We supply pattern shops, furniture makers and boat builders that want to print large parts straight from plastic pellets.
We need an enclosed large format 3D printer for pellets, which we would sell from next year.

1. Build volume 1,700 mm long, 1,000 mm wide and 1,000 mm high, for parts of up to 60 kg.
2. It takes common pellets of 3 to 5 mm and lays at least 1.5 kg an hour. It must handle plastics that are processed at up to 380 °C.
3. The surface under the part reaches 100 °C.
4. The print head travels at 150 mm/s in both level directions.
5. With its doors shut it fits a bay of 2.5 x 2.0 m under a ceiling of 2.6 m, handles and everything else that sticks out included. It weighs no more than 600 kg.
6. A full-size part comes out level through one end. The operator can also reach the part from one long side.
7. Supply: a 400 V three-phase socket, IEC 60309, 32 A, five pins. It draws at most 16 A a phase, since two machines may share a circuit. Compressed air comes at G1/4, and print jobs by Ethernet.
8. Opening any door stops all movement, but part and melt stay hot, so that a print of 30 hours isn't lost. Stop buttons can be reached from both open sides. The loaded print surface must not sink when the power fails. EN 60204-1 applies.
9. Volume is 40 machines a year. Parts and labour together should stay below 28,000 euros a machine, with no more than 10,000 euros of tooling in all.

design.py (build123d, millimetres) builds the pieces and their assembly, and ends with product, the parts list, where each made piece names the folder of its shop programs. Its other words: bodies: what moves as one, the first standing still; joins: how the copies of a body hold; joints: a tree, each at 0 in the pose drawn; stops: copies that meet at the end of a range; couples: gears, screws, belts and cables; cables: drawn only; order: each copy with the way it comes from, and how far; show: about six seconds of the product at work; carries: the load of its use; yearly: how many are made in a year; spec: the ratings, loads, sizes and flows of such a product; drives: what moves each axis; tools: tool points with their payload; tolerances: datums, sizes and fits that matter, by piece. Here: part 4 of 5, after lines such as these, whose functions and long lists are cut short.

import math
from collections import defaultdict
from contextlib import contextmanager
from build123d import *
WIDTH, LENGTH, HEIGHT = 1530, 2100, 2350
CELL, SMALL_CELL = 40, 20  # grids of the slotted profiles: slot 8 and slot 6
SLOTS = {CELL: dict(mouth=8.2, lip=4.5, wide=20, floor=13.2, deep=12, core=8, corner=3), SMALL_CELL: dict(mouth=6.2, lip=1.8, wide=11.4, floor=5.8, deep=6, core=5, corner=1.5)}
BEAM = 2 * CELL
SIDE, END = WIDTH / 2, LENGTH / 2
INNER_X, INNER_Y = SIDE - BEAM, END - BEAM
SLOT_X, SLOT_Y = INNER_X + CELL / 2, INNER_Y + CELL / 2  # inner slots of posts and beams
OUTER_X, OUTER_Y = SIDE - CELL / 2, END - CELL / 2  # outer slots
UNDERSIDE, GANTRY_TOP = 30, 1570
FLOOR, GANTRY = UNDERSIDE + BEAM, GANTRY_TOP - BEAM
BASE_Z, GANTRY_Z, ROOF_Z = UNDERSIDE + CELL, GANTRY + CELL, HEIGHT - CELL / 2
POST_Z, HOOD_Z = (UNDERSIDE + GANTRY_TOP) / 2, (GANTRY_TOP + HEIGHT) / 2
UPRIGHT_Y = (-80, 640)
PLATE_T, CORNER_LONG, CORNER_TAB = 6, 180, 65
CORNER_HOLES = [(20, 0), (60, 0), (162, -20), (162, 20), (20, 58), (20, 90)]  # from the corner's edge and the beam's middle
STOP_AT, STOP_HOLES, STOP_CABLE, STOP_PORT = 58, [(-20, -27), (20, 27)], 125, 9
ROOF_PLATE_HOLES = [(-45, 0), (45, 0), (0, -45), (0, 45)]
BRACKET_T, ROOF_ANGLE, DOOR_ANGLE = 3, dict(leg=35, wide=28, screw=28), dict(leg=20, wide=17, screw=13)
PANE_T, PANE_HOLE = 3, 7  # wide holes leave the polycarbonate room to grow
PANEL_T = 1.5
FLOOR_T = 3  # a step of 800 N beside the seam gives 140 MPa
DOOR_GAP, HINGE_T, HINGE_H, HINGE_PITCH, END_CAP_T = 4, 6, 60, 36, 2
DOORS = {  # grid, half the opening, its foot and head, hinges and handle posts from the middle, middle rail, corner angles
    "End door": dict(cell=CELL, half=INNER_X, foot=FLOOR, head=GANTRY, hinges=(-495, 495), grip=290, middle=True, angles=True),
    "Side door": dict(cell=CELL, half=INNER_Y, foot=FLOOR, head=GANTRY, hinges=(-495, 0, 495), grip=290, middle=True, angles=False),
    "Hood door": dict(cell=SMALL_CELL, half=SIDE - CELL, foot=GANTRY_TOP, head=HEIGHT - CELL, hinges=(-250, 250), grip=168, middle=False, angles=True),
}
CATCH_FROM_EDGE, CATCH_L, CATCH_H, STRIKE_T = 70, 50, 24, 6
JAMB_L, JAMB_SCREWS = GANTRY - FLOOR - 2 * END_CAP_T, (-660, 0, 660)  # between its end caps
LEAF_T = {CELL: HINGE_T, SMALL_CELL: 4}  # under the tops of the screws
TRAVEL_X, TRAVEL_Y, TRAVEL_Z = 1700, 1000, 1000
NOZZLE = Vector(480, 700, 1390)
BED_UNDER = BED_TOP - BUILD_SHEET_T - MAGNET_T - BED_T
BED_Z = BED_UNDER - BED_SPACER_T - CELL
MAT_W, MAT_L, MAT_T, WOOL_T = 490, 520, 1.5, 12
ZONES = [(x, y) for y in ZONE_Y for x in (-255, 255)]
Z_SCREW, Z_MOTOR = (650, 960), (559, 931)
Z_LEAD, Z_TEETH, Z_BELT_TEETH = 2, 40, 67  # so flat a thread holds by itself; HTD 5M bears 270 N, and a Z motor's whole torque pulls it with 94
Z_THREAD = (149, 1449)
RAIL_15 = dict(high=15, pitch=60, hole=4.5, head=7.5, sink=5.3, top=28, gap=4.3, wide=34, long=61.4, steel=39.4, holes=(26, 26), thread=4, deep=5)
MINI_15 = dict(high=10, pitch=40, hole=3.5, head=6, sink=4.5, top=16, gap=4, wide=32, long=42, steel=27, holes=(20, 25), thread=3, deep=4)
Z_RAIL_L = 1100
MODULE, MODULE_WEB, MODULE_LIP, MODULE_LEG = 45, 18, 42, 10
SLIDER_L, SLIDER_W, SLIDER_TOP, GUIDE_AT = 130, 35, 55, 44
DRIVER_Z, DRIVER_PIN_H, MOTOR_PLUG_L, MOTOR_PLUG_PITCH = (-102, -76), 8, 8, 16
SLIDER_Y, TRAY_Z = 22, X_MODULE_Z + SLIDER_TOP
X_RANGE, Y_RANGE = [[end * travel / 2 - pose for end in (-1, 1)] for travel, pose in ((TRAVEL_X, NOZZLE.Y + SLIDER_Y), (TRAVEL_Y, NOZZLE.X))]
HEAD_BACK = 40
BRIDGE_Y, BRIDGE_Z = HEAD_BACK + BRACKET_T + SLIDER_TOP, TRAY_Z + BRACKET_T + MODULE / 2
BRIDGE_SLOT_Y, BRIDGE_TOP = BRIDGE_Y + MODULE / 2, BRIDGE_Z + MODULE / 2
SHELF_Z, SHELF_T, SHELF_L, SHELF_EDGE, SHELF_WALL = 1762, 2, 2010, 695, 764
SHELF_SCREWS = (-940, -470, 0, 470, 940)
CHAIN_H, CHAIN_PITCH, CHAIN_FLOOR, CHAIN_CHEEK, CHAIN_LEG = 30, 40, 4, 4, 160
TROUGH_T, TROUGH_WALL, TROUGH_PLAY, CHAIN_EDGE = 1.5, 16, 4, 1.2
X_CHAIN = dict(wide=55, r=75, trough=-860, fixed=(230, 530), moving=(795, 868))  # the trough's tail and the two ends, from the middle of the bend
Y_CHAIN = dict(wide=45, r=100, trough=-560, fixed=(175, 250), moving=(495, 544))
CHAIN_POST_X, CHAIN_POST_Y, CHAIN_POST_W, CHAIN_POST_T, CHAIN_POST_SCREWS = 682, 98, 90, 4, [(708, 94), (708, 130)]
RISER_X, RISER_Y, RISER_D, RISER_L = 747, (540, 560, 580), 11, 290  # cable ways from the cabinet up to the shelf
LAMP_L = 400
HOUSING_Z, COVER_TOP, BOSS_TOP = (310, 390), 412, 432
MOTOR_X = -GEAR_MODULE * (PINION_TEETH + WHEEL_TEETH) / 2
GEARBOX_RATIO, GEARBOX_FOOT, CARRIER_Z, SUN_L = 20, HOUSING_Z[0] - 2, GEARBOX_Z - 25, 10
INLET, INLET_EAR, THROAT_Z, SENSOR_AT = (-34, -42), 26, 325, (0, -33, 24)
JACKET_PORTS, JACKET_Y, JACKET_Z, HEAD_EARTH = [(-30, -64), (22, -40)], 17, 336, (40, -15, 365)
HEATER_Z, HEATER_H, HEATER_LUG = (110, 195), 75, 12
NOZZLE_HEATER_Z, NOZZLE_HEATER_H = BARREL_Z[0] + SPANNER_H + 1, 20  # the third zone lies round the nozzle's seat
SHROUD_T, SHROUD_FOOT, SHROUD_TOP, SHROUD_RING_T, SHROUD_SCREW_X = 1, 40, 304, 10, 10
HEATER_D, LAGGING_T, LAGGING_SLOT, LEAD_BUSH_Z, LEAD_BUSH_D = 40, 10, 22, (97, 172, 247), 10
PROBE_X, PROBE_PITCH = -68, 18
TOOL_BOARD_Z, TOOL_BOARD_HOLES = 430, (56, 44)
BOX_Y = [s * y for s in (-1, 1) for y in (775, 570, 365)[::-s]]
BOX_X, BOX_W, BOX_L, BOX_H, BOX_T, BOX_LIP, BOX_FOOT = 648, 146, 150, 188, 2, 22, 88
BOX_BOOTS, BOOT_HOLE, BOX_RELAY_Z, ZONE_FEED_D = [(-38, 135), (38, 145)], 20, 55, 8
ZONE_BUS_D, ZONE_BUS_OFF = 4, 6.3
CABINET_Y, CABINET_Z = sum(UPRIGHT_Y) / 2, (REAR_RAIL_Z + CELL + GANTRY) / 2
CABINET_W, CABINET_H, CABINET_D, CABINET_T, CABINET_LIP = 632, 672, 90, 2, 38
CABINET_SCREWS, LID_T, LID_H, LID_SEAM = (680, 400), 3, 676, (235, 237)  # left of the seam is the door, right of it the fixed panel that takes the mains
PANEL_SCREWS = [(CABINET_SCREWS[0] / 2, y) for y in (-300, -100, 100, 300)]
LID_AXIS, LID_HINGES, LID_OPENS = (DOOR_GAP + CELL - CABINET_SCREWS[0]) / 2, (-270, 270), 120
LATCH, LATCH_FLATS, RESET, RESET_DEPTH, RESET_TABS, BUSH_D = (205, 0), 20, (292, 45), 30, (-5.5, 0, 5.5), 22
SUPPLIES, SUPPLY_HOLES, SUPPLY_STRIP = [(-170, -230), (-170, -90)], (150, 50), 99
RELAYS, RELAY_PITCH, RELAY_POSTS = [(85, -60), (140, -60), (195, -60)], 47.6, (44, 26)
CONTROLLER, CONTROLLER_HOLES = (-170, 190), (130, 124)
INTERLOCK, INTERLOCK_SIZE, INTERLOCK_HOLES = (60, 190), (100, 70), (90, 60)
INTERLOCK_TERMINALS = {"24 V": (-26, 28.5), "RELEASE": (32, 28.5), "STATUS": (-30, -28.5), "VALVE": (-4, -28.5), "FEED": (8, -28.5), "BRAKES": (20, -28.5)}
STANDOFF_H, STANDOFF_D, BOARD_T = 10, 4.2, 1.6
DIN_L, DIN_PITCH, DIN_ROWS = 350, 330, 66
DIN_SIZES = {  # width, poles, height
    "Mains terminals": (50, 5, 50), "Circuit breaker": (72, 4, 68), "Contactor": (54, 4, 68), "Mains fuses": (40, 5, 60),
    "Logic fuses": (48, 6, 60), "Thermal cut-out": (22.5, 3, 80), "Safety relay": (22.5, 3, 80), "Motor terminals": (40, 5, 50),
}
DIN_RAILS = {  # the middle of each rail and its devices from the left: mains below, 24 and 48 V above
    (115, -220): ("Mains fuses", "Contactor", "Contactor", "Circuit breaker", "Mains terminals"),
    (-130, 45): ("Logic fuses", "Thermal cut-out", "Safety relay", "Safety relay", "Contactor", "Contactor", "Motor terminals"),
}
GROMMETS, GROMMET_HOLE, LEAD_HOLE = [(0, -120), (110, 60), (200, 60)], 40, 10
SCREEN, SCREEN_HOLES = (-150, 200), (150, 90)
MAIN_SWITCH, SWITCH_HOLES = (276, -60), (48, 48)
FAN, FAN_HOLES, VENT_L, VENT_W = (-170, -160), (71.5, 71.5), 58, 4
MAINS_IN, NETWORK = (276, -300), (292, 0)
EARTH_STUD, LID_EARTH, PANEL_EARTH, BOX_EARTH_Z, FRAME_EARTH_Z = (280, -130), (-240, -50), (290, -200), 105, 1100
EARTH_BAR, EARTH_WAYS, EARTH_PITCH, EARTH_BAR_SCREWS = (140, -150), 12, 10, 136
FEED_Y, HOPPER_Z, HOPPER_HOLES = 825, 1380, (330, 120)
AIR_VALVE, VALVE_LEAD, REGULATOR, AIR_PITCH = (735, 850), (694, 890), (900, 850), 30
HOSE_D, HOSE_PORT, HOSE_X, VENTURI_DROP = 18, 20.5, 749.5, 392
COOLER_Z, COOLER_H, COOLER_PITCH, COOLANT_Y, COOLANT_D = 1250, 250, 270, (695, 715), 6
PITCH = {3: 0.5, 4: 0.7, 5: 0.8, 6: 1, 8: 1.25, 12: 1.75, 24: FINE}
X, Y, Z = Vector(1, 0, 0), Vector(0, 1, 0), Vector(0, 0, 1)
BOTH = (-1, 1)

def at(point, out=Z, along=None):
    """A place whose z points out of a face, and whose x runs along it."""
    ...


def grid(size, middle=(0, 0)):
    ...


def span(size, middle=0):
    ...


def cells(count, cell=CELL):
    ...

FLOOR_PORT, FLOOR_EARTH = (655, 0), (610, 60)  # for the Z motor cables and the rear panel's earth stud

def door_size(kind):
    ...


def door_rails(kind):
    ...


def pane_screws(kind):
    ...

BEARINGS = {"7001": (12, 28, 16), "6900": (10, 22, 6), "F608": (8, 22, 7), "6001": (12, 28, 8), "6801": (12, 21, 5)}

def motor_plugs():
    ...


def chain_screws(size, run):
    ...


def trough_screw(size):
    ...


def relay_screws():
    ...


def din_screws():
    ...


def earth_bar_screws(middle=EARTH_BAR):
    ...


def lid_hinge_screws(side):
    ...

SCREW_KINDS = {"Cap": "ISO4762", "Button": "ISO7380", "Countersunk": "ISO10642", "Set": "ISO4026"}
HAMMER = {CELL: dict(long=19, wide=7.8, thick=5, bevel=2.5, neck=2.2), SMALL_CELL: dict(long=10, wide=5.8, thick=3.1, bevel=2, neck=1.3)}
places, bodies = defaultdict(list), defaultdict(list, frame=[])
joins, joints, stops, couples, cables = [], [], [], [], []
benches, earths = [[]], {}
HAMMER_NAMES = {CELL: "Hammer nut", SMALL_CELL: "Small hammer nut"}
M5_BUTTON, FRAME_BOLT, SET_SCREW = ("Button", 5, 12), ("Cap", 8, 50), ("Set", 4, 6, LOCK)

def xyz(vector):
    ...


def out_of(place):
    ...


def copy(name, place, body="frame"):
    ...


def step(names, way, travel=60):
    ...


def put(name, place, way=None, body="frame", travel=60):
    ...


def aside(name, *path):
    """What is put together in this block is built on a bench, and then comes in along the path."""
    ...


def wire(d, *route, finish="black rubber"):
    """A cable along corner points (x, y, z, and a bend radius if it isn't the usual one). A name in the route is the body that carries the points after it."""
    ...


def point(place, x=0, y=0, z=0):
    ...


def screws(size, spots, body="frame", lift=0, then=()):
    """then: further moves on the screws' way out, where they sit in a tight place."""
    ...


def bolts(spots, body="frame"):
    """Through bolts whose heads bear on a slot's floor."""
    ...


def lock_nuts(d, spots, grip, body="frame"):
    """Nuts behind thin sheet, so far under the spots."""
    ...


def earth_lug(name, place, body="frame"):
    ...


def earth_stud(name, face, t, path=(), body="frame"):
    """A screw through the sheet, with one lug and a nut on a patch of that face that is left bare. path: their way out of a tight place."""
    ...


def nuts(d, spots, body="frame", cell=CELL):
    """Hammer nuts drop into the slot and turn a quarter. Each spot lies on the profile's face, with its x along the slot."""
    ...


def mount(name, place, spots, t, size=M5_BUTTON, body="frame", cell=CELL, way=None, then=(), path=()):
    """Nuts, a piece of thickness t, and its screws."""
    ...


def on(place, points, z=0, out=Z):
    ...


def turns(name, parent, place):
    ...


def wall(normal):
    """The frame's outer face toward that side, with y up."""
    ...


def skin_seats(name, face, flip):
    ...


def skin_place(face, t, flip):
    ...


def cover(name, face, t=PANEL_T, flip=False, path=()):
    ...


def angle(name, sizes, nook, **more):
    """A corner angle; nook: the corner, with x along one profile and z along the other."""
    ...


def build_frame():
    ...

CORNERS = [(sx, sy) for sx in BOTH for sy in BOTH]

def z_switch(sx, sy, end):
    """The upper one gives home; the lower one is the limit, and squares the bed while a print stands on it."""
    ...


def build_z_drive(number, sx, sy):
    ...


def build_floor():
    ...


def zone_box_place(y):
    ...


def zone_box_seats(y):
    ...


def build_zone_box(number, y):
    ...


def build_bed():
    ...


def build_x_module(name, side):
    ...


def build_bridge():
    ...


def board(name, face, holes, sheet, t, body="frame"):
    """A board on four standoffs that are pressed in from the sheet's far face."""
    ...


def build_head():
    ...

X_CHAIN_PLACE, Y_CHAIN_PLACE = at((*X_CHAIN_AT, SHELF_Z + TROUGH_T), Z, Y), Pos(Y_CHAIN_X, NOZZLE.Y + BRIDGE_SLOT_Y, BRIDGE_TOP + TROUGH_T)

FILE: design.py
def build_chain(axis, size, place, fixed, moving, travel, t):
    """A drag chain that rests in its trough. Its bend rolls along at half the axis's speed; the links that pass through the bend are drawn as two plain runs."""
    name, upper = f"{axis} chain", place * Pos(0, 0, 2 * size["r"])
    put(f"{name} trough", place * Pos(0, 0, -TROUGH_T), Z, fixed)
    screws(("Button", 4, 12), on(place, trough_screw(size)), fixed, then=[Z * 30])
    step([copy(f"{name} fixed end", place, fixed), copy(f"{name} bend", place, name), copy(f"{name} moving end", upper, moving)], Z, 30)
    screws(("Button", 4, 16), on(place, chain_screws(size, "fixed"), CHAIN_FLOOR), fixed, then=[Z * 30])
    screws(("Button", 4, 16), on(upper, chain_screws(size, "moving"), CHAIN_FLOOR), moving, then=[Z * 30])
    lock_nuts(4, on(upper, chain_screws(size, "moving")), t, moving)
    for y in span(size["wide"] - CHAIN_H + 1):
        for run, start, end, body in ((place, CHAIN_LEG, "fixed", fixed), (upper, 0, "moving", moving)):
            wire(CHAIN_H - 1, name, point(run, start, y, CHAIN_H / 2), body, point(run, size[end][0], y, CHAIN_H / 2), finish="black plastic")
    joints.append({"name": name, "type": "slide", "on": fixed, "moves": name, "at": xyz(point(place, CHAIN_LEG / 2, 0, CHAIN_H / 2)), "axis": xyz(Plane(place).x_dir), "range": [end / 2 for end in travel], "lifts_off": True})
    couples.append({"follows": name, "drive": axis, "ratio": 0.5, "cable": True})  # the chain's own links push and pull its bend


def build_chains():
    mount("Chain shelf", Pos(0, 0, GANTRY_TOP), [at((OUTER_X, y, GANTRY_TOP), Z, Y) for y in SHELF_SCREWS], SHELF_T, way=X)
    build_chain("X", X_CHAIN, X_CHAIN_PLACE, "frame", "bridge", X_RANGE, CHAIN_POST_T)
    lock_nuts(4, on(X_CHAIN_PLACE, chain_screws(X_CHAIN, "fixed") + trough_screw(X_CHAIN)), TROUGH_T + SHELF_T)
    joins.append([put("Hose sleeve", Pos(HOSE_X, FEED_Y, GANTRY - 5), -Z, travel=100), "Rear gantry beam-1", "press"])
    joins.append([put("Hose bush", Pos(HOSE_X, FEED_Y, SHELF_Z - SHELF_T - 5)), "Chain shelf-1", "press"])
    nuts(4, on(Y_CHAIN_PLACE, chain_screws(Y_CHAIN, "fixed") + trough_screw(Y_CHAIN), -TROUGH_T), "bridge")
    build_chain("Y", Y_CHAIN, Y_CHAIN_PLACE, "bridge", "carriage", Y_RANGE, BRACKET_T)


def build_hood():
    with aside("hood", Z * 500):
        put("Roof spine", at((0, 0, ROOF_Z), Y, X), Z)
        for s in BOTH:
            put("Roof end beam", at((0, s * OUTER_Y, ROOF_Z), X), Y * s)
            bolts([at((0, s * END, ROOF_Z), Y * s)])
        for s in BOTH:
            put("Roof rib", at((s * OUTER_X / 2, 0, ROOF_Z), X), X * s)
        middle = at((0, 0, HEIGHT - CELL), -Z)
        mount("Roof plate", middle, [middle * at((x, y, 0), Z, X if x else Y) for x, y in ROOF_PLATE_HOLES], BRACKET_T)
        for s in BOTH:
            put("Roof side beam", at((s * OUTER_X, 0, ROOF_Z), Y, X), X * s)
            bolts([at((s * SIDE, 0, ROOF_Z), X * s)])
        for sx, sy in CORNERS:
            angle("Roof angle", ROOF_ANGLE, at((sx * (SIDE - CELL), sy * (END - CELL), ROOF_Z), -Y * sy, -X * sx))
            put("Hood post", Pos(sx * OUTER_X, sy * OUTER_Y, HOOD_Z - CELL / 2), -Z)
            bolts([at((sx * OUTER_X, sy * OUTER_Y, HEIGHT))])
    for normal in (X, Y, -X, -Y):
        for hand, name in ((1, "Left"), (-1, "Right")):
            corner = wall(normal) * Pos(-hand * (END if normal.X else SIDE), GANTRY_Z)
            mount(f"{name} corner plate", corner, [corner * at((hand * x, y, 0), Z, Y if x < BEAM else X) for x, y in CORNER_HOLES], PLATE_T, ("Countersunk", 6, 16))


STOP_PLACES = [wall(-Y) * Pos(SIDE - STOP_AT, GANTRY_Z, PLATE_T), wall(-X) * Pos(STOP_AT - END, GANTRY_Z, PLATE_T)]


def build_stop_buttons():
    for number, (place, side, beam) in enumerate(zip(STOP_PLACES, BOTH, ("Gantry end beam-1", "Front gantry beam-1")), 1):
        name = f"stop button {number}"
        joins.append([put("Cable sleeve", place * Pos(side * (STOP_CABLE - STOP_AT), 0, -BEAM - PLATE_T), travel=100), beam, "press"])
        box, button = step([copy("Stop button box", place), copy("Stop button", place, name)], out_of(place))
        screws(("Cap", 4, 10), on(place, STOP_HOLES, 6))
        joints.append({"name": name, "type": "slide", "on": "frame", "moves": name, "at": xyz((place * Pos(0, 0, 57)).position), "axis": xyz(-out_of(place)), "range": [0, 5], "holds_by": [box, button]})


CABINET = at((SIDE - CABINET_D + CABINET_T, CABINET_Y, CABINET_Z), X)  # the inside of its back
LID = CABINET * Pos(0, 0, CABINET_D)  # the inside of its door and mains panel
COOLER = at((SIDE - CELL, UPRIGHT_Y[1] + CELL / 2, COOLER_Z), -X, Z)

DIN_DEVICES = [(name, x - DIN_PITCH / 2 + 9 + sum(DIN_SIZES[left][0] + 1 for left in names[:k]) + DIN_SIZES[name][0] / 2, y) for (x, y), names in DIN_RAILS.items() for k, name in enumerate(names)]


def lip_seats(points):
    return [LID * at((x, y, -CABINET_T), Z, Y) for x, y in points]


def build_mains_panel():
    with aside("mains panel", X * 100):
        sheet = put("Mains panel", LID)
        switch, reset = LID * at((*MAIN_SWITCH, 0), -Z), LID * Pos(*RESET, LID_T)
        pair = step([copy("Main switch", switch), copy("Main switch knob", switch, "main switch")], -X)
        screws(("Button", 4, 10), on(LID, grid(SWITCH_HOLES, MAIN_SWITCH), LID_T))
        earth_stud("panel", LID * at((*PANEL_EARTH, 0), -Z, -X), LID_T)
        put("Mains gland", LID * Pos(*MAINS_IN, LID_T))
        put("Mains gland nut", LID * at((*MAINS_IN, 0), -Z))
        button = step([copy("Reset switch", reset), copy("Reset button", reset, "reset button")], X)
        put("Panel nut", LID * at((*RESET, 0), -Z))
        joins.append([put("Network socket", LID * Pos(*NETWORK, LID_T)), sheet, "snap"])
    screws(("Button", 5, 16), lip_seats(PANEL_SCREWS), lift=CABINET_T + LID_T)
    turns("main switch", "frame", switch)
    joints[-1].update(range=[-90, 0], holds_by=pair)
    joints.append({"name": "reset button", "type": "slide", "on": "frame", "moves": "reset button", "at": xyz(reset.position), "axis": xyz(-X), "range": [0, 3], "holds_by": button})


def build_cabinet_door(cabinet):
    body, latch, hinge_screw = "cabinet door", LID * Pos(*LATCH, LID_T), ("Countersunk", 5, 20)
    axis = LID * Pos(LID_AXIS, 0, LID_T + HINGE_T)
    with aside(body, X * 100):
        door = put("Cabinet door", LID, None, body)
        put("Touch screen", LID * Pos(*SCREEN, LID_T), None, body)
        screws(("Button", 4, 10), on(LID, grid(SCREEN_HOLES, SCREEN), 0, -Z), body)
        put("Cabinet fan", LID * at((*FAN, 0), -Z), None, body)
        screws(("Button", 4, 10), on(LID, grid(FAN_HOLES, FAN), LID_T), body)
        earth_stud("door", LID * at((*LID_EARTH, 0), -Z, -X), LID_T, body=body)
        barrel = put("Cabinet latch", latch, None, body)
        put("Panel nut", LID * at((*LATCH, 0), -Z), None, body)
        cam = put("Cabinet latch cam", latch, -X, "cabinet latch")
        for y in LID_HINGES:
            leaves = step([copy("Cabinet hinge door leaf", axis * Pos(0, y), body), copy("Cabinet hinge frame leaf", axis * Pos(0, y) * Rot(0, 0, 180))], X)
        screws(hinge_screw, on(LID, lid_hinge_screws(1), LID_T + HINGE_T), body)
        lock_nuts(5, on(LID, lid_hinge_screws(1)), 0, body)
    screws(hinge_screw, on(LID, lid_hinge_screws(-1), LID_T + HINGE_T))
    turns(body, "frame", axis * at((0, 0, 0), -Y))
    joints[-1].update(range=[0, LID_OPENS], after={"cabinet latch": 90})
    stops.extend([{"joint": body, "at": 0, "between": [door, cabinet]}, {"joint": body, "at": LID_OPENS, "between": leaves}])
    turns("cabinet latch", body, latch)
    joints[-1].update(range=[0, 90], holds_by=[barrel, cam])


def build_cabinet():
    t = CABINET_T
    nuts(5, lip_seats(grid(CABINET_SCREWS) + PANEL_SCREWS + lid_hinge_screws(-1)))
    with aside("cabinet", X * 150):
        cabinet = put("Cabinet", CABINET * Pos(0, 0, -t))
        board("Controller board", CABINET * Pos(*CONTROLLER), CONTROLLER_HOLES, cabinet, t)
        board("Interlock board", CABINET * Pos(*INTERLOCK), INTERLOCK_HOLES, cabinet, t)
        for name, spot in zip(("Motor supply", "Logic supply"), SUPPLIES):
            put(name, CABINET * Pos(*spot))
            screws(("Button", 4, 6), on(CABINET, grid(SUPPLY_HOLES, spot), -t, -Z))
        for spot in RELAYS:
            put("Solid state relay", CABINET * Pos(*spot) * Rot(0, 0, 90))
        put("Earth bar", CABINET * Pos(*EARTH_BAR))
        screws(("Button", 4, 8), on(CABINET, relay_screws() + earth_bar_screws(), -t, -Z))
        rails = {y: put("DIN rail", CABINET * Pos(x, y)) for x, y in DIN_RAILS}
        screws(("Button", 4, 10), on(CABINET, din_screws(), -t, -Z))
        lock_nuts(4, on(CABINET, din_screws(), -t, -Z), t + 1)
        earth_stud("cabinet", CABINET * Pos(*EARTH_STUD) * Rot(0, 0, 180), t)
        joins.extend([put(name, CABINET * Pos(x, y)), rails[y], "snap"] for name, x, y in DIN_DEVICES)
        joins.extend([put("Cabinet grommet", spot), cabinet, "snap"] for spot in on(CABINET, GROMMETS, -t, -Z))
    screws(M5_BUTTON, lip_seats(grid(CABINET_SCREWS)), lift=t)
    joins.extend([put("Riser sleeve", Pos(RISER_X, y, (GANTRY + SHELF_Z - RISER_L) / 2), travel=300), "Rear gantry beam-1", "press"] for y in RISER_Y + COOLANT_Y)
    build_cabinet_door(cabinet)
    build_mains_panel()
    lug = at((SIDE - CELL, UPRIGHT_Y[0] - CELL / 2, FRAME_EARTH_Z), -X, Z)  # the nut's teeth cut through the anodising
    nuts(4, [lug])
    earth_lug("frame", lug)
    screws(("Button", 4, 10), [lug], lift=1)
    mount("Throat cooler", COOLER, on(COOLER, [(x, 0) for x in span(COOLER_PITCH)]), 3)


FEED = wall(X) * Pos(0, 0, PANEL_T)
PLUG = at((SIDE + 95, 700, 36), Y)


def build_skin():
    hopper = [wall(X) * at((y, z, 0), Z, Y) for y, z in grid(HOPPER_HOLES, (FEED_Y, HOPPER_Z))]
    nuts(5, hopper)
    cover("Rear panel", wall(X))
    feed_panel = cover("Feed panel", wall(X))
    joins.append([put("Lead grommet", FEED * Pos(*VALVE_LEAD)), feed_panel, "snap"])
    for name, (y, z) in (("Air valve", AIR_VALVE), ("Filter regulator", REGULATOR)):
        put(name, FEED * Pos(y, z))
        screws(("Button", 4, 6), on(wall(X), [(a, z) for a in span(AIR_PITCH, y)], 0, -Z), then=[Z * 200])
    cover("Rear window", wall(X), PANE_T)
    step([copy(name, FEED * Pos(FEED_Y, HOPPER_Z)) for name in ("Pellet hopper", "Venturi")], X)
    screws(("Button", 5, 16), hopper, lift=PANEL_T + 3)
    cover("Front plinth", wall(-X))
    cover("Gantry fascia", wall(-Y))
    cover("Far hood pane", wall(Y), PANE_T)
    for s in BOTH:
        cover("End plinth", wall(Y * s))
        cover("Far window", wall(Y), PANE_T, s < 0)
        cover("Roof panel", Pos(0, 0, HEIGHT) * Rot(0, 0, 90 - 90 * s))
        seats = [seat for flip in (False, True) for seat in skin_seats("Hood pane", wall(X * s), flip)]
        nuts(5, seats)
        with aside(f"{'rear' if s > 0 else 'front'} hood panes", X * s * 60):
            strip = put("Seam strip", at((s * SIDE, 0, 0), Z, -Y * s))
            joins.extend([strip, put("Hood pane", skin_place(wall(X * s), PANE_T, half < 0), Y * s * half), "clamp"] for half in BOTH)
        screws(M5_BUTTON, seats, lift=PANE_T)
        jamb = Pos(s * SLOT_X, -END - CELL / 2, (FLOOR + GANTRY) / 2)
        seats = [jamb * at((0, CELL / 2, z), -Y, Z) for z in JAMB_SCREWS]
        nuts(6, seats)
        with aside(f"{'right' if s > 0 else 'left'} jamb", -Y * 30):
            upright = put("Door jamb", jamb, -Y)
            joins.extend([put("End cap", jamb * at((0, 0, end * JAMB_L / 2), Z * end)), upright, "press"] for end in BOTH)
        screws(("Cap", 6, 35), seats, lift=CELL - SLOTS[CELL]["deep"])
    put("Mains plug", PLUG, X)


def build_door(name, kind, normal, hand, opened=0, proud=0, after=None):
    """hand: 1 if its hinges are at the left, seen from outside. proud: the depth of the jamb that it hangs on."""
    d, (w, h) = DOORS[kind], door_size(kind)
    cell, hood = d["cell"], kind == "Hood door"
    stile, hinge = ("Hood door", "Hood hinge") if hood else ("Door", "Hinge")
    shut = wall(normal) * Pos(-hand * (d["half"] - DOOR_GAP / 2), (d["foot"] + d["head"]) / 2, proud + HINGE_T) * Rot(0, 0, 90 - 90 * hand)
    door = shut * Rot(0, -opened, 0)
    along, outward = Plane(door).x_dir, out_of(door)
    edges, core, back = (DOOR_GAP / 2, DOOR_GAP / 2 + w), -HINGE_T - CELL / 2, -HINGE_T - CELL
    hinges = [y for middle in d["hinges"] for y in span(HINGE_PITCH, middle)]
    pane_screw, into_slot = (("Button", 5, 8), 4) if hood else (M5_BUTTON, 10)
    between_leaves = [out_of(shut * Rot(0, -opened / 2, 0)) * 100]

    beam, catch_x = -hand if hood else hand, edges[1] - CATCH_FROM_EDGE  # the way to the gantry beam
    seat = shut * at((catch_x, beam * (h / 2 + DOOR_GAP), back - CELL / 2), -Y * beam)
    catch = mount("Door catch", seat, [seat], 3, then=[out_of(seat) * 40])
    jamb = [shut * at((-(DOOR_GAP + CELL) / 2, y, -HINGE_T), Z, Y) for y in hinges]
    nuts(5, jamb)
    with aside(name, normal * 150):
        for s, edge, role in zip(BOTH, edges, ("hinge", "latch")):
            upright = put(f"{stile} {role} stile", door * at((edge - s * cell / 2, 0, core), Y), along * s, name)
            for y in door_rails(kind):
                if role == "hinge":
                    put(f"{kind} rail", door * at((sum(edges) / 2, y, core), X), along, name)
                if hood:
                    screws(("Button", 5, 30), [door * at((edge, y, core + c), X * s) for c in cells(2, cell)], name)
                else:
                    bolts([door * at((edge, y, core), X * s)], name)
            for end in BOTH if hood else (hand,):  # every sawn end that a hand meets is capped
                joins.append([put("Hood end cap" if hood else "End cap", door * at((edge - s * cell / 2, end * h / 2, core), Y * end), None, name), upright, "press"])
            for end in BOTH if d["angles"] else ():
                angle("Door angle", DOOR_ANGLE, door * at((edge - s * cell, end * (h / 2 - cell), -HINGE_T - cell / 2), -Y * end, -X * s), size=pane_screw, body=name, cell=cell)
        mount(f"{kind} pane", door * Pos(0, 0, -HINGE_T), on(door, pane_screws(kind), -HINGE_T), PANE_T, pane_screw, name, cell)
        put(f"{stile} handle", door * Pos(edges[1] - cell / 2, 0, PANE_T - HINGE_T), outward, name)
        posts = on(door, [(edges[1] - cell / 2, y) for y in span(2 * d["grip"])], back, -Z)
        if hood:
            screws(("Cap", 5, 60), posts, name)
        else:
            bolts(posts, name)
        seat = door * at((catch_x, beam * (h - cell) / 2, back), -Z)
        strike = mount("Door strike", seat, [seat], STRIKE_T, ("Countersunk", 5, STRIKE_T + into_slot), name, cell)
        seats = [door * at(((DOOR_GAP + cell) / 2, y, -HINGE_T), Z, Y) for y in hinges]
        nuts(5, seats, name, cell)
        for y in d["hinges"]:
            leaves = step([copy(f"{hinge} door leaf", door * Pos(0, y), name), copy(f"{hinge} frame leaf", shut * Pos(0, y) * Rot(0, 0, 180))], outward)
        screws(("Countersunk", 5, LEAF_T[cell] + into_slot), seats, name, LEAF_T[cell], between_leaves)
    screws(("Countersunk", 5, 16), jamb, lift=HINGE_T, then=between_leaves)
    joints.append({"name": name, "type": "hinge", "on": "frame", "moves": name, "at": xyz(shut.position), "axis": xyz(-Z * hand), "range": [-opened, 180 - opened], **({"after": after} if after else {})})
    stops.extend([{"joint": name, "at": -opened, "between": [strike, catch]}, {"joint": name, "at": 180 - opened, "between": leaves}])


OPEN_LEFT, OPEN_RIGHT, HOOD_OPEN_LEFT, HOOD_OPEN_RIGHT = 131, 99, 126, 93

build_frame()
z_motors = [build_z_drive(number, *corner) for number, corner in enumerate(CORNERS, 1)]
nuts(5, [seat for y in BOX_Y for seat in zone_box_seats(y)])
build_floor()
for box_number, box_y in enumerate(BOX_Y, 1):
    build_zone_box(box_number, box_y)
build_bed()
x_motors = [build_x_module("X rear", 1), build_x_module("X front", -1)]
y_motor = build_bridge()
extruder_motor = build_head()
build_chains()
build_hood()
build_stop_buttons()
build_cabinet()
build_skin()
build_door("near side door", "Side door", -X, -1, after={"left door": -OPEN_LEFT})  # the open left door stands in its way
build_door("far side door", "Side door", -X, 1)
build_door("left door", "End door", -Y, 1, OPEN_LEFT, CELL)
build_door("right door", "End door", -Y, -1, OPEN_RIGHT, CELL)
build_door("left hood door", "Hood door", -Y, 1, HOOD_OPEN_LEFT)
build_door("right hood door", "Hood door", -Y, -1, HOOD_OPEN_RIGHT)



# Black and grey cables of 3 mm and more have several cores. Their clips and ties are left off
LIVE, NEUTRAL, EARTH, PLUS, MINUS, SIGNAL = "brown plastic", "blue plastic", "#7fb52a plastic", "red plastic", "black plastic", "grey plastic"
DUCT_X, DUCT_Y, DUCT_Z = INNER_X - 14, INNER_Y - 6, GANTRY + 4  # fixed cables run round the inside of the gantry beams
DROP_X = INNER_X - 45  # and rise or drop here, behind the cabinet
POWER_WAY, MOTOR_WAY, SENSOR_WAY = [[(x + r * math.cos(math.tau * k / n), y + r * math.sin(math.tau * k / n)) for r, n in rings for k in range(n)]
                                    for (x, y), rings in zip(GROMMETS, ([(11, 7)], [(10, 6)], [(11, 8)]))]  # places side by side in the three grommets
FUSES, HEAT_B, HEAT_A, BREAKER, TERMINALS, LOGIC_FUSES, CUT_OUT_RELAY, STOP_RELAY, GUARD_RELAY, DRIVE_A, DRIVE_B, MOTOR_TERMINALS = range(len(DIN_DEVICES))
HEATER_CORES, BUS_CORES = (RISER_Y[0] - CABINET_Y, 40, 30), (60, 115, 20)  # where single cores enter the sheath of a cable
FREE_EARTHS = [(EARTH_BAR[0] + x, EARTH_BAR[1], 6) for x in cells(EARTH_WAYS, EARTH_PITCH)]  # each protective conductor has a way of its own


def device(number, pole, row):
    """A terminal of the numbered device on the DIN rails; row 1 is the upper one."""
    name, x, y = DIN_DEVICES[number]
    wide, poles, high = DIN_SIZES[name]
    return x + cells(poles, wide / poles)[pole], y + row * DIN_ROWS / 2, high - 22


def coil(number):
    """The terminals of a contactor's coil and mirror contact."""
    name, x, y = DIN_DEVICES[number]
    return x, y + 18, DIN_SIZES[name][2]


def supply(number, pole):
    return SUPPLIES[number][0] + SUPPLY_STRIP, SUPPLIES[number][1] + cells(9, 9.5)[pole], 17


def relay(number, side, row):
    return RELAYS[number][0] + side * RELAY_POSTS[1] / 2, RELAYS[number][1] + row * RELAY_POSTS[0] / 2, 27


def socket(number, row):
    return CONTROLLER[0] + cells(8, 14)[number], CONTROLLER[1] + row * CONTROLLER_HOLES[1] / 2, STANDOFF_H - CABINET_T + BOARD_T + 9


def interlock(name):
    x, y = INTERLOCK_TERMINALS[name]
    return INTERLOCK[0] + x - math.copysign(2.54, y), INTERLOCK[1] + y, STANDOFF_H - CABINET_T + BOARD_T + 3


def inside(*points):
    return [point(CABINET, *p) for p in points]


def sweep(terminal, toward, high):
    """From a terminal up to that height; clear of the DIN rail it does so in one wide bend."""
    start, corner = inside(terminal, (*terminal[:2], high))
    rise, on_rail = abs(high - terminal[2]), any(abs(terminal[1] - y) == DIN_ROWS / 2 for _, y in DIN_RAILS)
    return [start, corner if 2 * rise > math.dist(terminal[:2], toward[:2]) or on_rail and rise > 20 else (*corner, rise)]


def jumper(d, finish, start, end, high=74):
    wire(d, *sweep(start, end, high), *sweep(end, start, high)[::-1], finish=finish)


def leaving(start, way):
    """From a terminal through the next free place in a grommet into the machine."""
    x, y = way.pop()
    return [*sweep(start, (x, y), 82), *inside((x, y, 82), (x, y, DROP_X - CABINET.position.X))]


def ducted(start, way, end, across=False, z=DUCT_Z):
    """On up to the gantry and along it toward one end; across: round the corner there."""
    route = leaving(start, way)
    return [*route, (DROP_X, route[-1].Y, z), (DUCT_X, route[-1].Y + end * 160, z), *([(DUCT_X, end * DUCT_Y, z)] if across else [])]


def over_hinge(d, finish, start, y, way, end):
    """To the cabinet's door. From y the lead hangs loose for 200 beside the hinge, so that it twists as the door opens."""
    fixed, moving = (LID_AXIS + 15, y, 74), (LID_AXIS + 28, y + way * 200, 74)
    last = sweep(end, moving, 74) if end[2] > CABINET_D else inside(end)
    wire(d, *sweep(start, fixed, 74), *inside(fixed), "cabinet door", *inside(moving), *last[::-1], finish=finish)


def stud(name):
    return tuple(Plane(CABINET).to_local_coords(earths[name]))


def wire_mains():
    gland = point(LID, *MAINS_IN, -9)
    wire(17, PLUG.position, (PLUG.position.X, gland.Y, PLUG.position.Z), (PLUG.position.X, gland.Y, gland.Z), gland)
    for pole, finish in enumerate((LIVE, LIVE, LIVE, NEUTRAL, EARTH)):
        end = device(TERMINALS, pole, -1)
        wire(4, gland, *inside((*MAINS_IN, 55), (*end[:2], 55), end), finish=finish)
    for end, high in ((device(TERMINALS, 4, 1), 44), (stud("cabinet"), 24), (stud("panel"), 58)):
        jumper(4, EARTH, FREE_EARTHS.pop(), end, high)
    wire(4, *leaving(FREE_EARTHS.pop(), MOTOR_WAY), (DROP_X, earths["frame"].Y, earths["frame"].Z), earths["frame"], finish=EARTH)
    wire(4, *leaving(FREE_EARTHS.pop(), MOTOR_WAY), earths["floor"] + Z * 100, earths["floor"], finish=EARTH)
    over_hinge(4, EARTH, FREE_EARTHS.pop(0), -300, 1, stud("door"))
    for pole, finish in enumerate((LIVE, LIVE, LIVE, NEUTRAL)):
        lug = (MAIN_SWITCH[0] + cells(4, 12)[pole], MAIN_SWITCH[1] - 32)
        for number, high in ((TERMINALS, 48), (BREAKER, 64)):
            wire(4, *sweep(device(number, pole, 1), lug, high), *inside((*lug, high)), finish=finish)
        jumper(3, finish, device(BREAKER, pole, -1), device(HEAT_A, pole, -1), 60 + 4 * pole)
        jumper(3, finish, device(HEAT_A, pole, 1), device(HEAT_B, pole, -1), 73)
    for number, row in enumerate((1, -1)):  # the motor supply hangs behind the heat contactors, the logic supply ahead of them
        source = HEAT_B if row > 0 else HEAT_A
        jumper(3, LIVE, device(source, 1, row), device(FUSES, 3 + number, -1), 78)
        jumper(2.5, LIVE, device(FUSES, 3 + number, 1), supply(number, 8), 66)
        jumper(2.5, NEUTRAL, device(source, 3, row), supply(number, 7), 82)
        jumper(2.5, EARTH, FREE_EARTHS.pop(0), supply(number, 6), 86)
    for number in range(len(RELAYS)):
        jumper(3, LIVE, device(HEAT_B, number, 1), device(FUSES, number, -1), 86)
        jumper(2.5, LIVE, device(FUSES, number, 1), relay(number, -1, -1), 66)
        jumper(2.5, LIVE, relay(number, 1, -1), HEATER_CORES, 52)
        for side, finish in zip(BOTH, (PLUS, MINUS)):
            jumper(2, finish, socket(5 + number, -1), relay(number, side, 1), 76)
    jumper(2.5, NEUTRAL, device(HEAT_B, 3, 1), HEATER_CORES, 56)
    jumper(2.5, EARTH, FREE_EARTHS.pop(), HEATER_CORES, 60)


def wire_controls():
    for pole, finish in enumerate((PLUS, MINUS)):
        jumper(3, finish, supply(1, 3 * pole), device(LOGIC_FUSES, -pole, -1), 68)
        jumper(3, finish, supply(0, 3 * pole), device(DRIVE_A, pole, -1), 60)
        jumper(3, finish, device(DRIVE_B, pole, 1), device(MOTOR_TERMINALS, -pole, -1), 73)
    for pole, finish in enumerate((PLUS, MINUS, PLUS)):
        jumper(3, finish, device(DRIVE_A, pole, 1), device(DRIVE_B, pole, -1), 73)
    jumper(5, SIGNAL, device(MOTOR_TERMINALS, 0, 1), socket(0, -1), 72)
    jumper(5, SIGNAL, device(LOGIC_FUSES, 0, 1), socket(0, -1), 58)
    for fuse, end in ((1, device(STOP_RELAY, 0, 1)), (1, device(GUARD_RELAY, 0, -1)), (2, device(CUT_OUT_RELAY, 0, 1)), (5, BUS_CORES)):
        jumper(4, SIGNAL, device(LOGIC_FUSES, fuse, 1), end, 85)
    jumper(3, PLUS, device(LOGIC_FUSES, 3, 1), device(DRIVE_A, 2, -1), 85)
    jumper(3, PLUS, device(DRIVE_B, 2, 1), interlock("24 V"), 60)
    jumper(3, MINUS, supply(1, 4), interlock("24 V"), 60)
    wire(4, *leaving(device(LOGIC_FUSES, 4, 1), SENSOR_WAY), point(COOLER, 100, 0, SIDE - CELL - DROP_X), point(COOLER, 100, 0, 70))

    for number, row, contactors, tab in ((STOP_RELAY, -1, (HEAT_A, HEAT_B), RESET_TABS[0]), (GUARD_RELAY, 1, (DRIVE_A, DRIVE_B), RESET_TABS[1])):
        for channel, contactor in enumerate(contactors):
            jumper(4, SIGNAL, device(number, channel, row), coil(contactor), 85)
        end = (RESET[0] + tab, RESET[1], CABINET_D + LID_T - RESET_DEPTH - 6.5)
        wire(4, *sweep(device(number, 1, -row), end, 78), *inside((100, RESET[1] - row * DIN_ROWS / 2, 78), end), finish=SIGNAL)
    jumper(4, SIGNAL, device(CUT_OUT_RELAY, 1, 1), device(STOP_RELAY, 2, 1), 80)
    jumper(4, SIGNAL, device(STOP_RELAY, 2, 1), device(GUARD_RELAY, 2, -1), 85)
    jumper(4, SIGNAL, device(CUT_OUT_RELAY, 2, 1), socket(1, -1), 76)  # its thermocouples join the tool cable here
    for name, high in (("RELEASE", 35), ("FEED", 39), ("STATUS", 43)):
        jumper(2.5, SIGNAL, socket(7, 1), interlock(name), high)
    jumper(4, SIGNAL, interlock("BRAKES"), socket(4, 1), 47)  # joins the brake cores of the four Z motor cables
    jumper(4, SIGNAL, socket(4, -1), BUS_CORES, 45)  # RS-485 to the zone controllers
    jumper(4, SIGNAL, socket(5, 1), device(MOTOR_TERMINALS, 4, 1), 56)  # step and direction, which join the 48 V cores of the three closed-loop motors
    jumper(5, SIGNAL, socket(6, 1), (*NETWORK, CABINET_D + LID_T - 28), 42)
    over_hinge(4, SIGNAL, socket(2, -1), 110, -1, (FAN[0] - 40, FAN[1] + 25, 74))
    over_hinge(5, SIGNAL, socket(0, 1), 320, -1, (*SCREEN, CABINET_D + LID_T))

    valve = leaving(interlock("VALVE"), SENSOR_WAY)
    wire(4, *valve, (DROP_X, *VALVE_LEAD), point(FEED, *VALVE_LEAD, 16), point(FEED, VALVE_LEAD[0], AIR_VALVE[1] + 11, 16))
    wire(6, point(FEED, REGULATOR[0] - 22, REGULATOR[1], 12), point(FEED, AIR_VALVE[0] + 22, AIR_VALVE[1], 12), finish=NEUTRAL)
    wire(6, point(FEED, AIR_VALVE[0], AIR_VALVE[1] + 13.5, 12), point(FEED, AIR_VALVE[0], HOPPER_Z - VENTURI_DROP, 20), point(FEED, FEED_Y - 25, HOPPER_Z - VENTURI_DROP, 20), finish=NEUTRAL)


def wire_frame():
    buttons = device(STOP_RELAY, 2, -1)
    near, far = [[point(place, side * (STOP_CABLE - STOP_AT), 0, z) for z in (-BEAM - 45, 25)] + [point(place, side * 34, 0, 25)] for place, side in zip(STOP_PLACES, BOTH)]
    wire(7, *leaving(buttons, POWER_WAY), (DUCT_X - 10, -300, 1020, 200), (DUCT_X - 10, -480, 1300, 400), (DUCT_X - 10, -560, DUCT_Z), (DUCT_X, -860, DUCT_Z), *near)
    wire(7, *ducted(buttons, POWER_WAY, 1, True), (-560, DUCT_Y, DUCT_Z), *far)

    lane = DUCT_Z + 10  # both channels of every door switch come back to the guard relay in these cables, and meet no board
    guards = {end: ducted(device(GUARD_RELAY, 2, end), SENSOR_WAY, end, True, lane) for end in BOTH}
    inner, outer = span(CATCH_L, CATCH_FROM_EDGE + DOOR_GAP)
    under, over = GANTRY - CATCH_H / 2, GANTRY_TOP + CATCH_H / 2
    wire(5, *guards[-1], (260, -DUCT_Y, lane), (190, -DUCT_Y, under), (140, -OUTER_Y, under), (outer, -OUTER_Y, under))
    wire(5, (-outer, -OUTER_Y, under), (-140, -OUTER_Y, under), (-140, 10 - DUCT_Y, under), (-140, 10 - DUCT_Y, over), (-140, -SLOT_Y, over), (-outer, -SLOT_Y, over))
    for y, z in ((-OUTER_Y, under), (-SLOT_Y, over)):
        wire(5, (inner, y, z), (-inner, y, z))
    wire(5, *guards[1], (-DUCT_X, DUCT_Y, lane), (-DUCT_X, 260, lane), (-DUCT_X, 190, under), (-SLOT_X, 140, under), (-SLOT_X, outer, under))
    wire(5, (-SLOT_X, inner, under), (-SLOT_X, -inner, under))

    loom_ends = {end: (DUCT_X, end * DUCT_Y, DUCT_Z) for end in BOTH}  # one loom to each end has the cores of its home switches
    for end in BOTH:
        wire(7, *ducted(socket(3, -1), SENSOR_WAY, end, True))
    for pole, (side, motor, switch) in enumerate(zip((1, -1), places["Axis motor"], places["Home switch"][-3:]), 1):
        plug, tail = (motor * motor_plugs()[side < 0]).position, point(switch, 0, -8, 9)
        wire(7, *ducted(device(MOTOR_TERMINALS, pole, 1), POWER_WAY, 1), (DUCT_X, plug.Y, DUCT_Z), (plug.X, plug.Y, DUCT_Z), plug)
        wire(4, *([loom_ends[-1], (tail.X, -DUCT_Y, DUCT_Z)] if side < 0 else []), (tail.X, tail.Y, DUCT_Z), tail)

    for number, (sx, sy) in enumerate(CORNERS):
        lower, upper = [point(z_switch(sx, sy, end), 0, -4, 4) for end in BOTH]
        wire(4, loom_ends[sy], (sx * 605, sy * DUCT_Y, DUCT_Z), (sx * 605, sy * DUCT_Y, upper.Z + 55), upper + Z * 55, upper + Z * 9)
        wire(4, upper - Z * 9, lower + Z * 9)  # the lower switch shares its corner's input
        port, z = (FLOOR_PORT[0] + 6 * sx, FLOOR_PORT[1] + 6 * sy), FLOOR - 48
        wire(7, *leaving(socket(1 + number, 1), MOTOR_WAY), (*port, FLOOR + 100), (*port, z), (sx * Z_MOTOR[0], sy * 400, z), (sx * Z_MOTOR[0], sy * (Z_MOTOR[1] - 28), z))


def wire_bed():
    def boot(y, number, out, beside=0, above=0):
        return BOX_X - BOX_W / 2 - out, y + BOX_BOOTS[number][0] + beside, FLOOR + FLOOR_T + BOX_BOOTS[number][1] + above

    def post(y, side, row):
        return point(zone_box_place(y), side * RELAY_POSTS[0] / 2, BOX_W / 2 - BOX_T - 27, BOX_H - BOX_RELAY_Z - row * RELAY_POSTS[1] / 2)

    def inlet(y, side):
        beside = side * (ZONE_FEED_D + 0.4) / 2
        within, terminal = boot(y, 0, -33, beside), post(y, -1, 1)
        return [boot(y, 0, 55, beside), within, (*within[:2], terminal.Z), terminal - X * 20, terminal]

    def bus(y, side):
        outside, within, terminal = boot(y, 0, 55, 0, side * ZONE_BUS_OFF), boot(y, 0, -24, 0, side * ZONE_BUS_OFF), point(zone_box_place(y), BOX_BOOTS[0][0], -15, 75)
        return [outside, within, (*within[:2], terminal.Z - 20), terminal - Z * 20, terminal]

    lug = earths["bed"]
    wire(4, *leaving(FREE_EARTHS.pop(), POWER_WAY), (DROP_X, 110, FLOOR + 20), (300, lug.Y, FLOOR + 20), (-500, lug.Y, 180, 100), "bed", (lug.X, lug.Y, BED_Z - 16), lug, finish=EARTH)
    for end, (outer, middle, inner) in zip(BOTH, (BOX_Y[:3], BOX_Y[:2:-1])):
        cores = (80, -115 + 12 * end, 20)
        for finish, start in ((LIVE, device(HEAT_B, end + 1, 1)), (NEUTRAL, device(HEAT_B, 3, 1)), (EARTH, FREE_EARTHS.pop())):
            jumper(3, finish, start, cores, 62)
        for d, start, into, out in ((ZONE_FEED_D, leaving(cores, POWER_WAY), inlet, 0), (ZONE_BUS_D, leaving(BUS_CORES, SENSOR_WAY), bus, ZONE_BUS_OFF)):
            wire(d, *start, (DROP_X - out, end * 150, FLOOR + 40), (BOX_X - 130 - out, end * 230, FLOOR + 40), *into(inner, -end))
            for a, b in ((inner, middle), (middle, outer)):
                wire(d, *into(a, end)[::-1], (*boot((a + b) / 2, 0, 70 + out, 0, -40), 120), *into(b, -end))
        for y, zone in zip((outer, middle, inner), (ZONES[1], ZONES[0], ZONES[2]) if end < 0 else (ZONES[5], ZONES[4], ZONES[3])):
            lane = boot(y, 1, 0)[1]
            loop = {outer: [(-450, lane, 100, 70), "bed", (-35, lane, BED_Z - 16)], middle: [(-520, lane, 200, 60)], inner: [(390, lane, 220, 300), (-50, lane, 275, 300), (-480, lane / 2, 190, 60)]}[y]
            wire(12, post(y, 1, 1), post(y, 1, 1) - X * 75, boot(y, 1, -42), boot(y, 1, 50), *loop, "bed", (*zone, BED_Z - 16), (*zone, BED_UNDER - MAT_T))
            wire(3, post(y, -1, 1) - X * 16, earths[y], finish=EARTH)
            wire(3, post(y, 1, 1) - X * 16, point(zone_box_place(y), 10, -15, 75))  # the mat's PT100
            for side, finish in zip(BOTH, (PLUS, MINUS)):
                tail, end_post = point(zone_box_place(y), side * RELAY_POSTS[0] / 2, 0, 75), post(y, side, -1)
                wire(3, tail, (tail.X, tail.Y, end_post.Z, end_post.X - tail.X), end_post, finish=finish)


def chained(axis, lane, outward=0):
    """The way through a drag chain, so far beside and outward of its middle."""
    size, place, fixed, moving = {"X": (X_CHAIN, X_CHAIN_PLACE, "frame", "bridge"), "Y": (Y_CHAIN, Y_CHAIN_PLACE, "bridge", "carriage")}[axis]
    r = size["r"] + outward
    low, high = span(2 * r, size["r"] + CHAIN_H / 2 + (0 if outward else 1))
    return [fixed, *[point(place, x, lane, low) for x in size["fixed"][::-1]], f"{axis} chain", *[(*point(place, -r, lane, z), r) for z in (low, high)], moving, *[point(place, x, lane, high) for x in size["moving"]]]


def wire_gantry():
    def head(*points):
        return [NOZZLE + Vector(p) for p in points]

    def riser(number, start, lane):
        y, run = RISER_Y[number], chained("X", lane)
        x, z = y - CABINET_Y, RISER_X - CABINET.position.X
        return [*inside(start, (*start[:2], z), (x, 100, z)), (RISER_X, y, SHELF_Z + 50 + 12 * number), (run[1].X, run[1].Y + 35, SHELF_Z + 42), (run[1].X, run[1].Y + 2, run[1].Z), *run[2:]]

    def across(x_lane, y_lane, back, outward=0):
        """From the X chain's end down behind the Y motor and through the Y chain."""
        top, run = chained("X", x_lane, outward)[-1], chained("Y", y_lane, outward)
        return [(top.X, top.Y + back, top.Z), (595, top.Y + back, top.Z), (595, run[1].Y, run[1].Z), *run]

    hose, inlet_z = chained("X", 14), HOPPER_Z - VENTURI_DROP
    end = chained("Y", -9)[-1] - NOZZLE
    wire(HOSE_D, (SIDE, FEED_Y, inlet_z), (INNER_X, FEED_Y, inlet_z), (INNER_X, FEED_Y, inlet_z + 120), (HOSE_X, FEED_Y, GANTRY - 120), (HOSE_X, FEED_Y, SHELF_Z + 90), (hose[1].X, 640, hose[1].Z), *hose,
         *across(14, -9, 58), *head((58, end.Y, end.Z), (34, 30, 595), (*INLET, 595), (*INLET, COVER_TOP + 55)), finish="#e4e0d8 plastic")

    for y, (x, port), x_lane, y_lane, beside in zip(COOLANT_Y, JACKET_PORTS, (-6.5, -13.5), (6.5, 13), (80, 73)):
        run, end = chained("X", x_lane, 7.5), chained("Y", y_lane, 7.5)[-1] - NOZZLE
        rise = [(INNER_X + 15, y, COOLER_Z + COOLER_H / 2), (INNER_X + 15, y, GANTRY - 90), (RISER_X, y, GANTRY - 40), (RISER_X, y, SHELF_Z + 100), (run[1].X, 520, SHELF_Z + 100), run[1] + Y * 20]
        wire(COOLANT_D, *rise, *run, *across(x_lane, y_lane, 66 - x_lane, 7.5), *head((19, end.Y, end.Z), (19, end.Y, 360), (beside, 70, JACKET_Z), (beside, port - 38, JACKET_Z), (x, port - 38, JACKET_Z), (x, port - 3, JACKET_Z)))

    board_y, (low, high) = HEAD_BACK + STANDOFF_H + BOARD_T + 9, span(TOOL_BOARD_HOLES[1], TOOL_BOARD_Z)
    end = chained("Y", 5)[-1] - NOZZLE
    wire(7, *riser(1, socket(1, -1), -9), *across(-9, 5, 72), *head((8, end.Y, end.Z), (8, end.Y, high), (14, board_y, high)))
    end, fork_at = chained("Y", 13.5)[-1] - NOZZLE, (46, 0, 285)
    wire(8, *riser(0, HEATER_CORES, -18), *across(-18, 13.5, 79), *head((10, end.Y, end.Z), (10, end.Y, 380), (66, 90, 380), (66, 0, 380), (46, 0, 305), fork_at))
    wire(4, "carriage", *head((14, board_y, low), (14, 80, low), (62, 80, low), (62, 8, low), (46, 7, 305), fork_at))
    wire(2.5, "carriage", *head(fork_at), earths["head"] + X * 12, earths["head"], finish=EARTH)
    for z in LEAD_BUSH_Z:
        for y, finish in zip(span(3), (LIVE, NEUTRAL)):
            lead = [(29, y, z)] if z > HEATER_Z[0] else [(24, y, z), (24, y, NOZZLE_HEATER_Z + NOZZLE_HEATER_H)]  # the nozzle heater's leads drop in the lagging's slit
            wire(2.5, "carriage", *head(fork_at, (46, y, z), *lead), finish=finish)

    def round_housing(y):
        return head((-14, board_y, low), (-14, 80, low), (-114, 80, low), (-114, y, low), (-114, y, HOUSING_Z[0]))

    wire(5, "carriage", *round_housing(12), *head((-114, 12, 275), (MOTOR_X - 28, 12, 275)))
    wire(3, "carriage", *round_housing(0), *head((-102, 0, 270), (-102, 0, 200), (PROBE_X, 0, 110), (PROBE_X, 0, SHROUD_FOOT + 38)))
    for y, blower in zip((4, -4, -8, 8), places["Blower"]):
        wire(3, "carriage", *round_housing(y), *head((-102, y, 270), (-102, y, 200), (-50, y + math.copysign(55, y), 150)), point(blower, 0, 50, 7), point(blower, 0, 29, 7))
    tail = point(places["Level sensor"][0], z=18) - NOZZLE
    wire(3, "carriage", *head((-14, board_y, high), (-14, 80, high), (-80, 80, high), (-80, tail.Y - 12, high), (tail.X, tail.Y - 12, tail.Z), tail))

    driver, top = point(places["Axis motor"][2], z=sum(DRIVER_Z) / 2), chained("X", 0)[-1]
    plug = (places["Axis motor"][2] * motor_plugs()[1]).position
    wire(8, *riser(2, device(MOTOR_TERMINALS, 3, 1), 0), top + Y * 45, (plug.X, top.Y + 45, top.Z), (plug.X, top.Y + 45, plug.Z), plug)
    switch, lamp = point(places["Home switch"][-1], z=3) + X * 9, point(places["Work lamp"][0], z=7) + X * (LAMP_L / 2 - 10)
    wire(3, "bridge", driver - X * 28, driver - X * 45, (driver.X - 45, driver.Y, switch.Z), (switch.X, driver.Y, switch.Z))
    back = NOZZLE.Y + BRIDGE_Y + MODULE + 3
    wire(3, "bridge", driver - X * 28, driver - X * 70, (575, back, BRIDGE_TOP + 60), (500, back, BRIDGE_TOP + 4), (500, back, TRAY_Z + 7), (300, back, TRAY_Z + 7), (270, back, lamp.Z), lamp + X * 40, lamp)


wire_mains()
wire_controls()
wire_frame()
wire_bed()
wire_gantry()

# ---------------------------------------------------------------- the product

ALU_6063, ALU_6061, ALU_5052, DC01, S235, STAINLESS = "aluminium 6063-T6", "aluminium 6061-T6", "aluminium 5052-H32", "steel DC01", "mild steel S235", "stainless steel 304"
BLACK, ANODISED = "#1c1d21 paint", "black anodised"


def made(material, finish, *names):
    return {name: {"folder": name.lower().replace(" ", "_"), "material": material, "finish": finish} for name in names}


def bought(name, material, finish, grams, **more):
    return {"bought": name, "material": material, "finish": finish, "grams": grams, **more}

def thread(d, start, end, male=False, pitch=None):
    return {"male": male, "d": d, "pitch": pitch or PITCH[d], "from": xyz(start), "to": xyz(end)}


def tapped(d, points, z0, z1):
    return [thread(d, (x, y, z0), (x, y, z1)) for x, y in points]


def fasteners():
    table = {f"Lock nut M{d}": {"bought": f"ISO10511 M{d}"} for d in (4, 5)}
    for name in places:
        kind, _, size = name.split(",")[0].partition(" screw M")
        if kind in SCREW_KINDS:
            table[name] = {"bought": f"{SCREW_KINDS[kind]} M{size}"}
    for cell, d, grams in ((CELL, 4, 5.2), (CELL, 5, 4.9), (CELL, 6, 4.6), (SMALL_CELL, 5, 0.9)):
        table[f"{HAMMER_NAMES[cell]} M{d}"] = bought(f"hammer nut for profile {cell}, slot {SLOTS[cell]['mouth']:.0f}, M{d}, steel", "mild steel", "zinc steel", grams, threads=tapped(d, [(0, 0)], HAMMER[cell]["neck"], -HAMMER[cell]["thick"]))
    return table


def guides():
    table = {}
    for axis, size, words, length, per_metre, grams in (("X", MINI_15, "miniature 15", TRAVEL_X + SLIDER_L, 1060, 60), ("Y", MINI_15, "miniature 15", TRAVEL_Y + SLIDER_L, 1060, 60), ("Z", RAIL_15, "15", Z_RAIL_L, 1450, 180)):
        name = f"profile rail and carriage {words}, standard, {length} long, {4.61 if size is MINI_15 else 11.4} kN"
        table[f"{axis} rail"] = bought(name, "bearing steel", "ground steel", round(per_metre * length / 1000))
        table[f"{axis} guide block"] = bought(name, "bearing steel", "ground steel", grams, threads=tapped(size["thread"], grid(size["holes"]), size["top"], size["top"] - size["deep"]))
    for size, words, grams in (("7001", "pair of angular contact ball bearings", 44), ("6900", "ball bearing", 10), ("F608", "flanged ball bearing", 13), ("6001", "ball bearing", 22), ("6801", "ball bearing", 6)):
        for part, share in (("inner", 0.3), ("outer", 0.7)):
            table[f"Bearing {size} {part} ring"] = bought("{} {} 2RS, {} x {} x {}".format(words, size, *BEARINGS[size]), "bearing steel", "ground steel", round(share * grams, 1))
    return table


HINGE = "profile hinge 60 x 68, zinc die-cast, slot 8, 40 kg a pair"
HOOD_HINGE = "profile hinge 60 x 54, zinc die-cast, slots 8 and 6, 25 kg a pair"
CABINET_HINGE = f"cabinet hinge 60 x 68, zinc die-cast, offset 3, with a stop at {LID_OPENS} degrees"
QUARTER_TURN = "quarter-turn cabinet latch M22, square 7, cranked cam 45"
PUSH_BUTTON = "panel push button 22 mm, momentary, flush, 5 A"
STOP = "boxed emergency stop switch, latching mushroom button 40 mm, two NC contacts, 24 V"
LEAD_SCREW = f"trapezoidal screw Tr16 x {Z_LEAD} with flanged bronze nut, thread {Z_THREAD[1] - Z_THREAD[0]} long, 10 kN"
Z_STEPPER = "NEMA stepper motor 23, 56 x 56, D shaft 8, 1.2 N m, 2.8 A, with spring-applied brake 1 N m, 24 V"
AXIS_STEPPER = "NEMA stepper motor 23, 56 x 76, D shaft 8, 1.9 N m, closed loop with encoder and driver, 48 V"
GEARED_STEPPER = f"geared NEMA stepper motor 23, 56 x 76, 1.9 N m, 2.8 A, planetary gearbox {GEARBOX_RATIO}:1, keyed shaft 12"
THRUST = "thrust ball bearing 51101, 12 x 26 x 9"
SWITCH = "door-mounted main isolator switch, four poles, 400 V 32 A"
THERMOSTAT = "PID temperature controller 96 x 48 for PT100, 24 V 3 W, RS-485 Modbus, drives a solid state relay"
FEED_SET = "pellet feed hopper 12 litres with venturi conveyor"
PIECES = {
    **made(ALU_6063, ANODISED, "Near front post", "Far front post", "Near rear post", "Far rear post", "Front base beam", "Rear base beam", "Front gantry beam", "Rear gantry beam", "Base end beam", "Gantry end beam", "Rear rail", "Lower upright", "Upper upright", "Floor bearer",
           "Far base beam", "Far gantry beam", "Far upright", "Door jamb", "Hood post", "Roof side beam", "Roof end beam", "Roof spine", "Roof rib", "Bed end beam", "Bed side beam", "Bed rib",
           "Door hinge stile", "Door latch stile", "End door rail", "Side door rail", "Hood door hinge stile", "Hood door latch stile", "Hood door rail"),
    **made(ALU_6063, "aluminium", "X module body", "Bridge beam", "Bridge bar"),
    **made(ALU_6061, ANODISED, "Left corner plate", "Right corner plate", "Z arm", "Z stop", "Z top block", "Z top spacer", "Z motor plate", "Z foot plate", "Idler block"),
    **made(ALU_6061, "aluminium", "Bed plate", "Drive block", "Spacer housing", "X slider", "Y slider", "Belt clamp", "Feed housing", "Gear cover"),
    **made(ALU_5052, BLACK, "Rear panel", "Feed panel", "Roof panel", "Floor panel", "Rear floor panel", "Gantry fascia", "End plinth", "Front plinth", "Zone box", "Zone box back", "Cabinet door", "Mains panel"),
    **made(ALU_5052, ANODISED, "Blower ring", "X chain trough", "Y chain trough"),
    **made(DC01, BLACK, "Cross plate", "Roof plate", "Module plate", "Rear bridge tray", "Front bridge tray", "Chain shelf", "Head bracket", "Cabinet"),
    **made(S235, BLACK, "Chain post"),
    **made(S235, "zinc steel", "Foot plate"),
    **made(DC01, "zinc steel", "Z flag", "Bed shim"),
    **made(STAINLESS, "stainless steel", "Shroud half", "Shroud ring", "Barrel flange"),
    **made("steel C45", "blackened steel", "Drive shaft", "Idler axle", "Screw gear", "Motor pinion"),
    **made("stainless steel 420", "stainless steel", "Barrel"),
    **made("PC", "clear", "Hood pane", "Far hood pane", "Far window", "Rear window", "End door pane", "Side door pane", "Hood door pane"),
    **made("ASA", "black plastic", "Bar holder"),
    **made("ASA", "light grey plastic", "Pellet receiver"),
    **made("FR4", "green plastic", "Interlock board"),
    **fasteners(),
    **guides(),
    "Levelling foot": bought("levelling foot M12 x 47, base 60, 500 kg", "steel", "black plastic", 110, threads=[thread(12, (0, 0, 13), (0, 0, 60), True)]),
    "Roof angle": bought("die-cast corner angle 35 x 35 x 28 for slot 8", "aluminium", BLACK, 22),
    "Door angle": bought("die-cast corner angle 20 x 20 x 17", "aluminium", BLACK, 6),
    "End cap": bought("end cap for profile 40 x 40, push-in", "PA6", "black plastic", 4),
    "Hood end cap": bought("end cap for profile 20 x 40, push-in", "PA6", "black plastic", 2),
    "Seam strip": bought("clip-on H glazing strip for 3 mm sheet, 30 wide with a rib of 30, 740 long", "PC", "clear", 205),
    "Hinge frame leaf": bought(HINGE, "zinc", BLACK, 90),
    "Hinge door leaf": bought(HINGE, "zinc", BLACK, 75),
    "Hood hinge frame leaf": bought(HOOD_HINGE, "zinc", BLACK, 90),
    "Hood hinge door leaf": bought(HOOD_HINGE, "zinc", BLACK, 45),
    "Cabinet hinge frame leaf": bought(CABINET_HINGE, "zinc", BLACK, 130),
    "Cabinet hinge door leaf": bought(CABINET_HINGE, "zinc", BLACK, 75),
    "Cabinet latch": bought(QUARTER_TURN, "zinc", "chrome", 42, threads=[thread(BUSH_D, (0, 0, 0), (0, 0, -18), True, 1)]),
    "Cabinet latch cam": bought(QUARTER_TURN, "steel", "zinc steel", 45),
    "Reset switch": bought(PUSH_BUTTON, STAINLESS, "stainless steel", 28.8, threads=[thread(BUSH_D, (0, 0, 0), (0, 0, -16), True, 1)]),
    "Reset button": bought(PUSH_BUTTON, STAINLESS, "stainless steel", 4.8),
    "Panel nut": bought("panel lock nut M22 x 1", "brass", "nickel", 4, threads=[thread(BUSH_D, (0, 0, 0), (0, 0, 3), pitch=1)]),
    "Door handle": bought("tubular bar handle 20 x 580, M8", "aluminium", BLACK, 290, threads=tapped(8, [(0, y) for y in span(2 * DOORS["End door"]["grip"])], 0, 22)),
    "Hood door handle": bought("tubular bar handle 14 x 336, M5", "aluminium", BLACK, 130, threads=tapped(5, [(0, y) for y in span(2 * DOORS["Hood door"]["grip"])], 0, 22)),
    "Door catch": bought("magnetic door catch 4 kg with two-channel reed interlock switch, 24 V", "PA6", "black plastic", 45),
    "Door strike": bought("coded strike plate 44 x 18 for a magnetic catch", "steel", "blackened steel", 25),
    "Stop button box": bought(STOP, "PC", "#f2b705 plastic", 150),
    "Stop button": bought(STOP, "PC", "#d8322a plastic", 25),
    "Bed spacer": bought("insulating washer 5.5 x 18 x 4", "phenolic laminate", "brown plastic", 1.3),
    "Bed screw": bought("flanged button head screw ISO 7380-2, M5 x 16, with thread lock", "steel", "blackened steel", 3, threads=[thread(5, (0, 0, 0), (0, 0, -16), True)]),
    "Wave washer": {"bought": "DIN137 M5"},
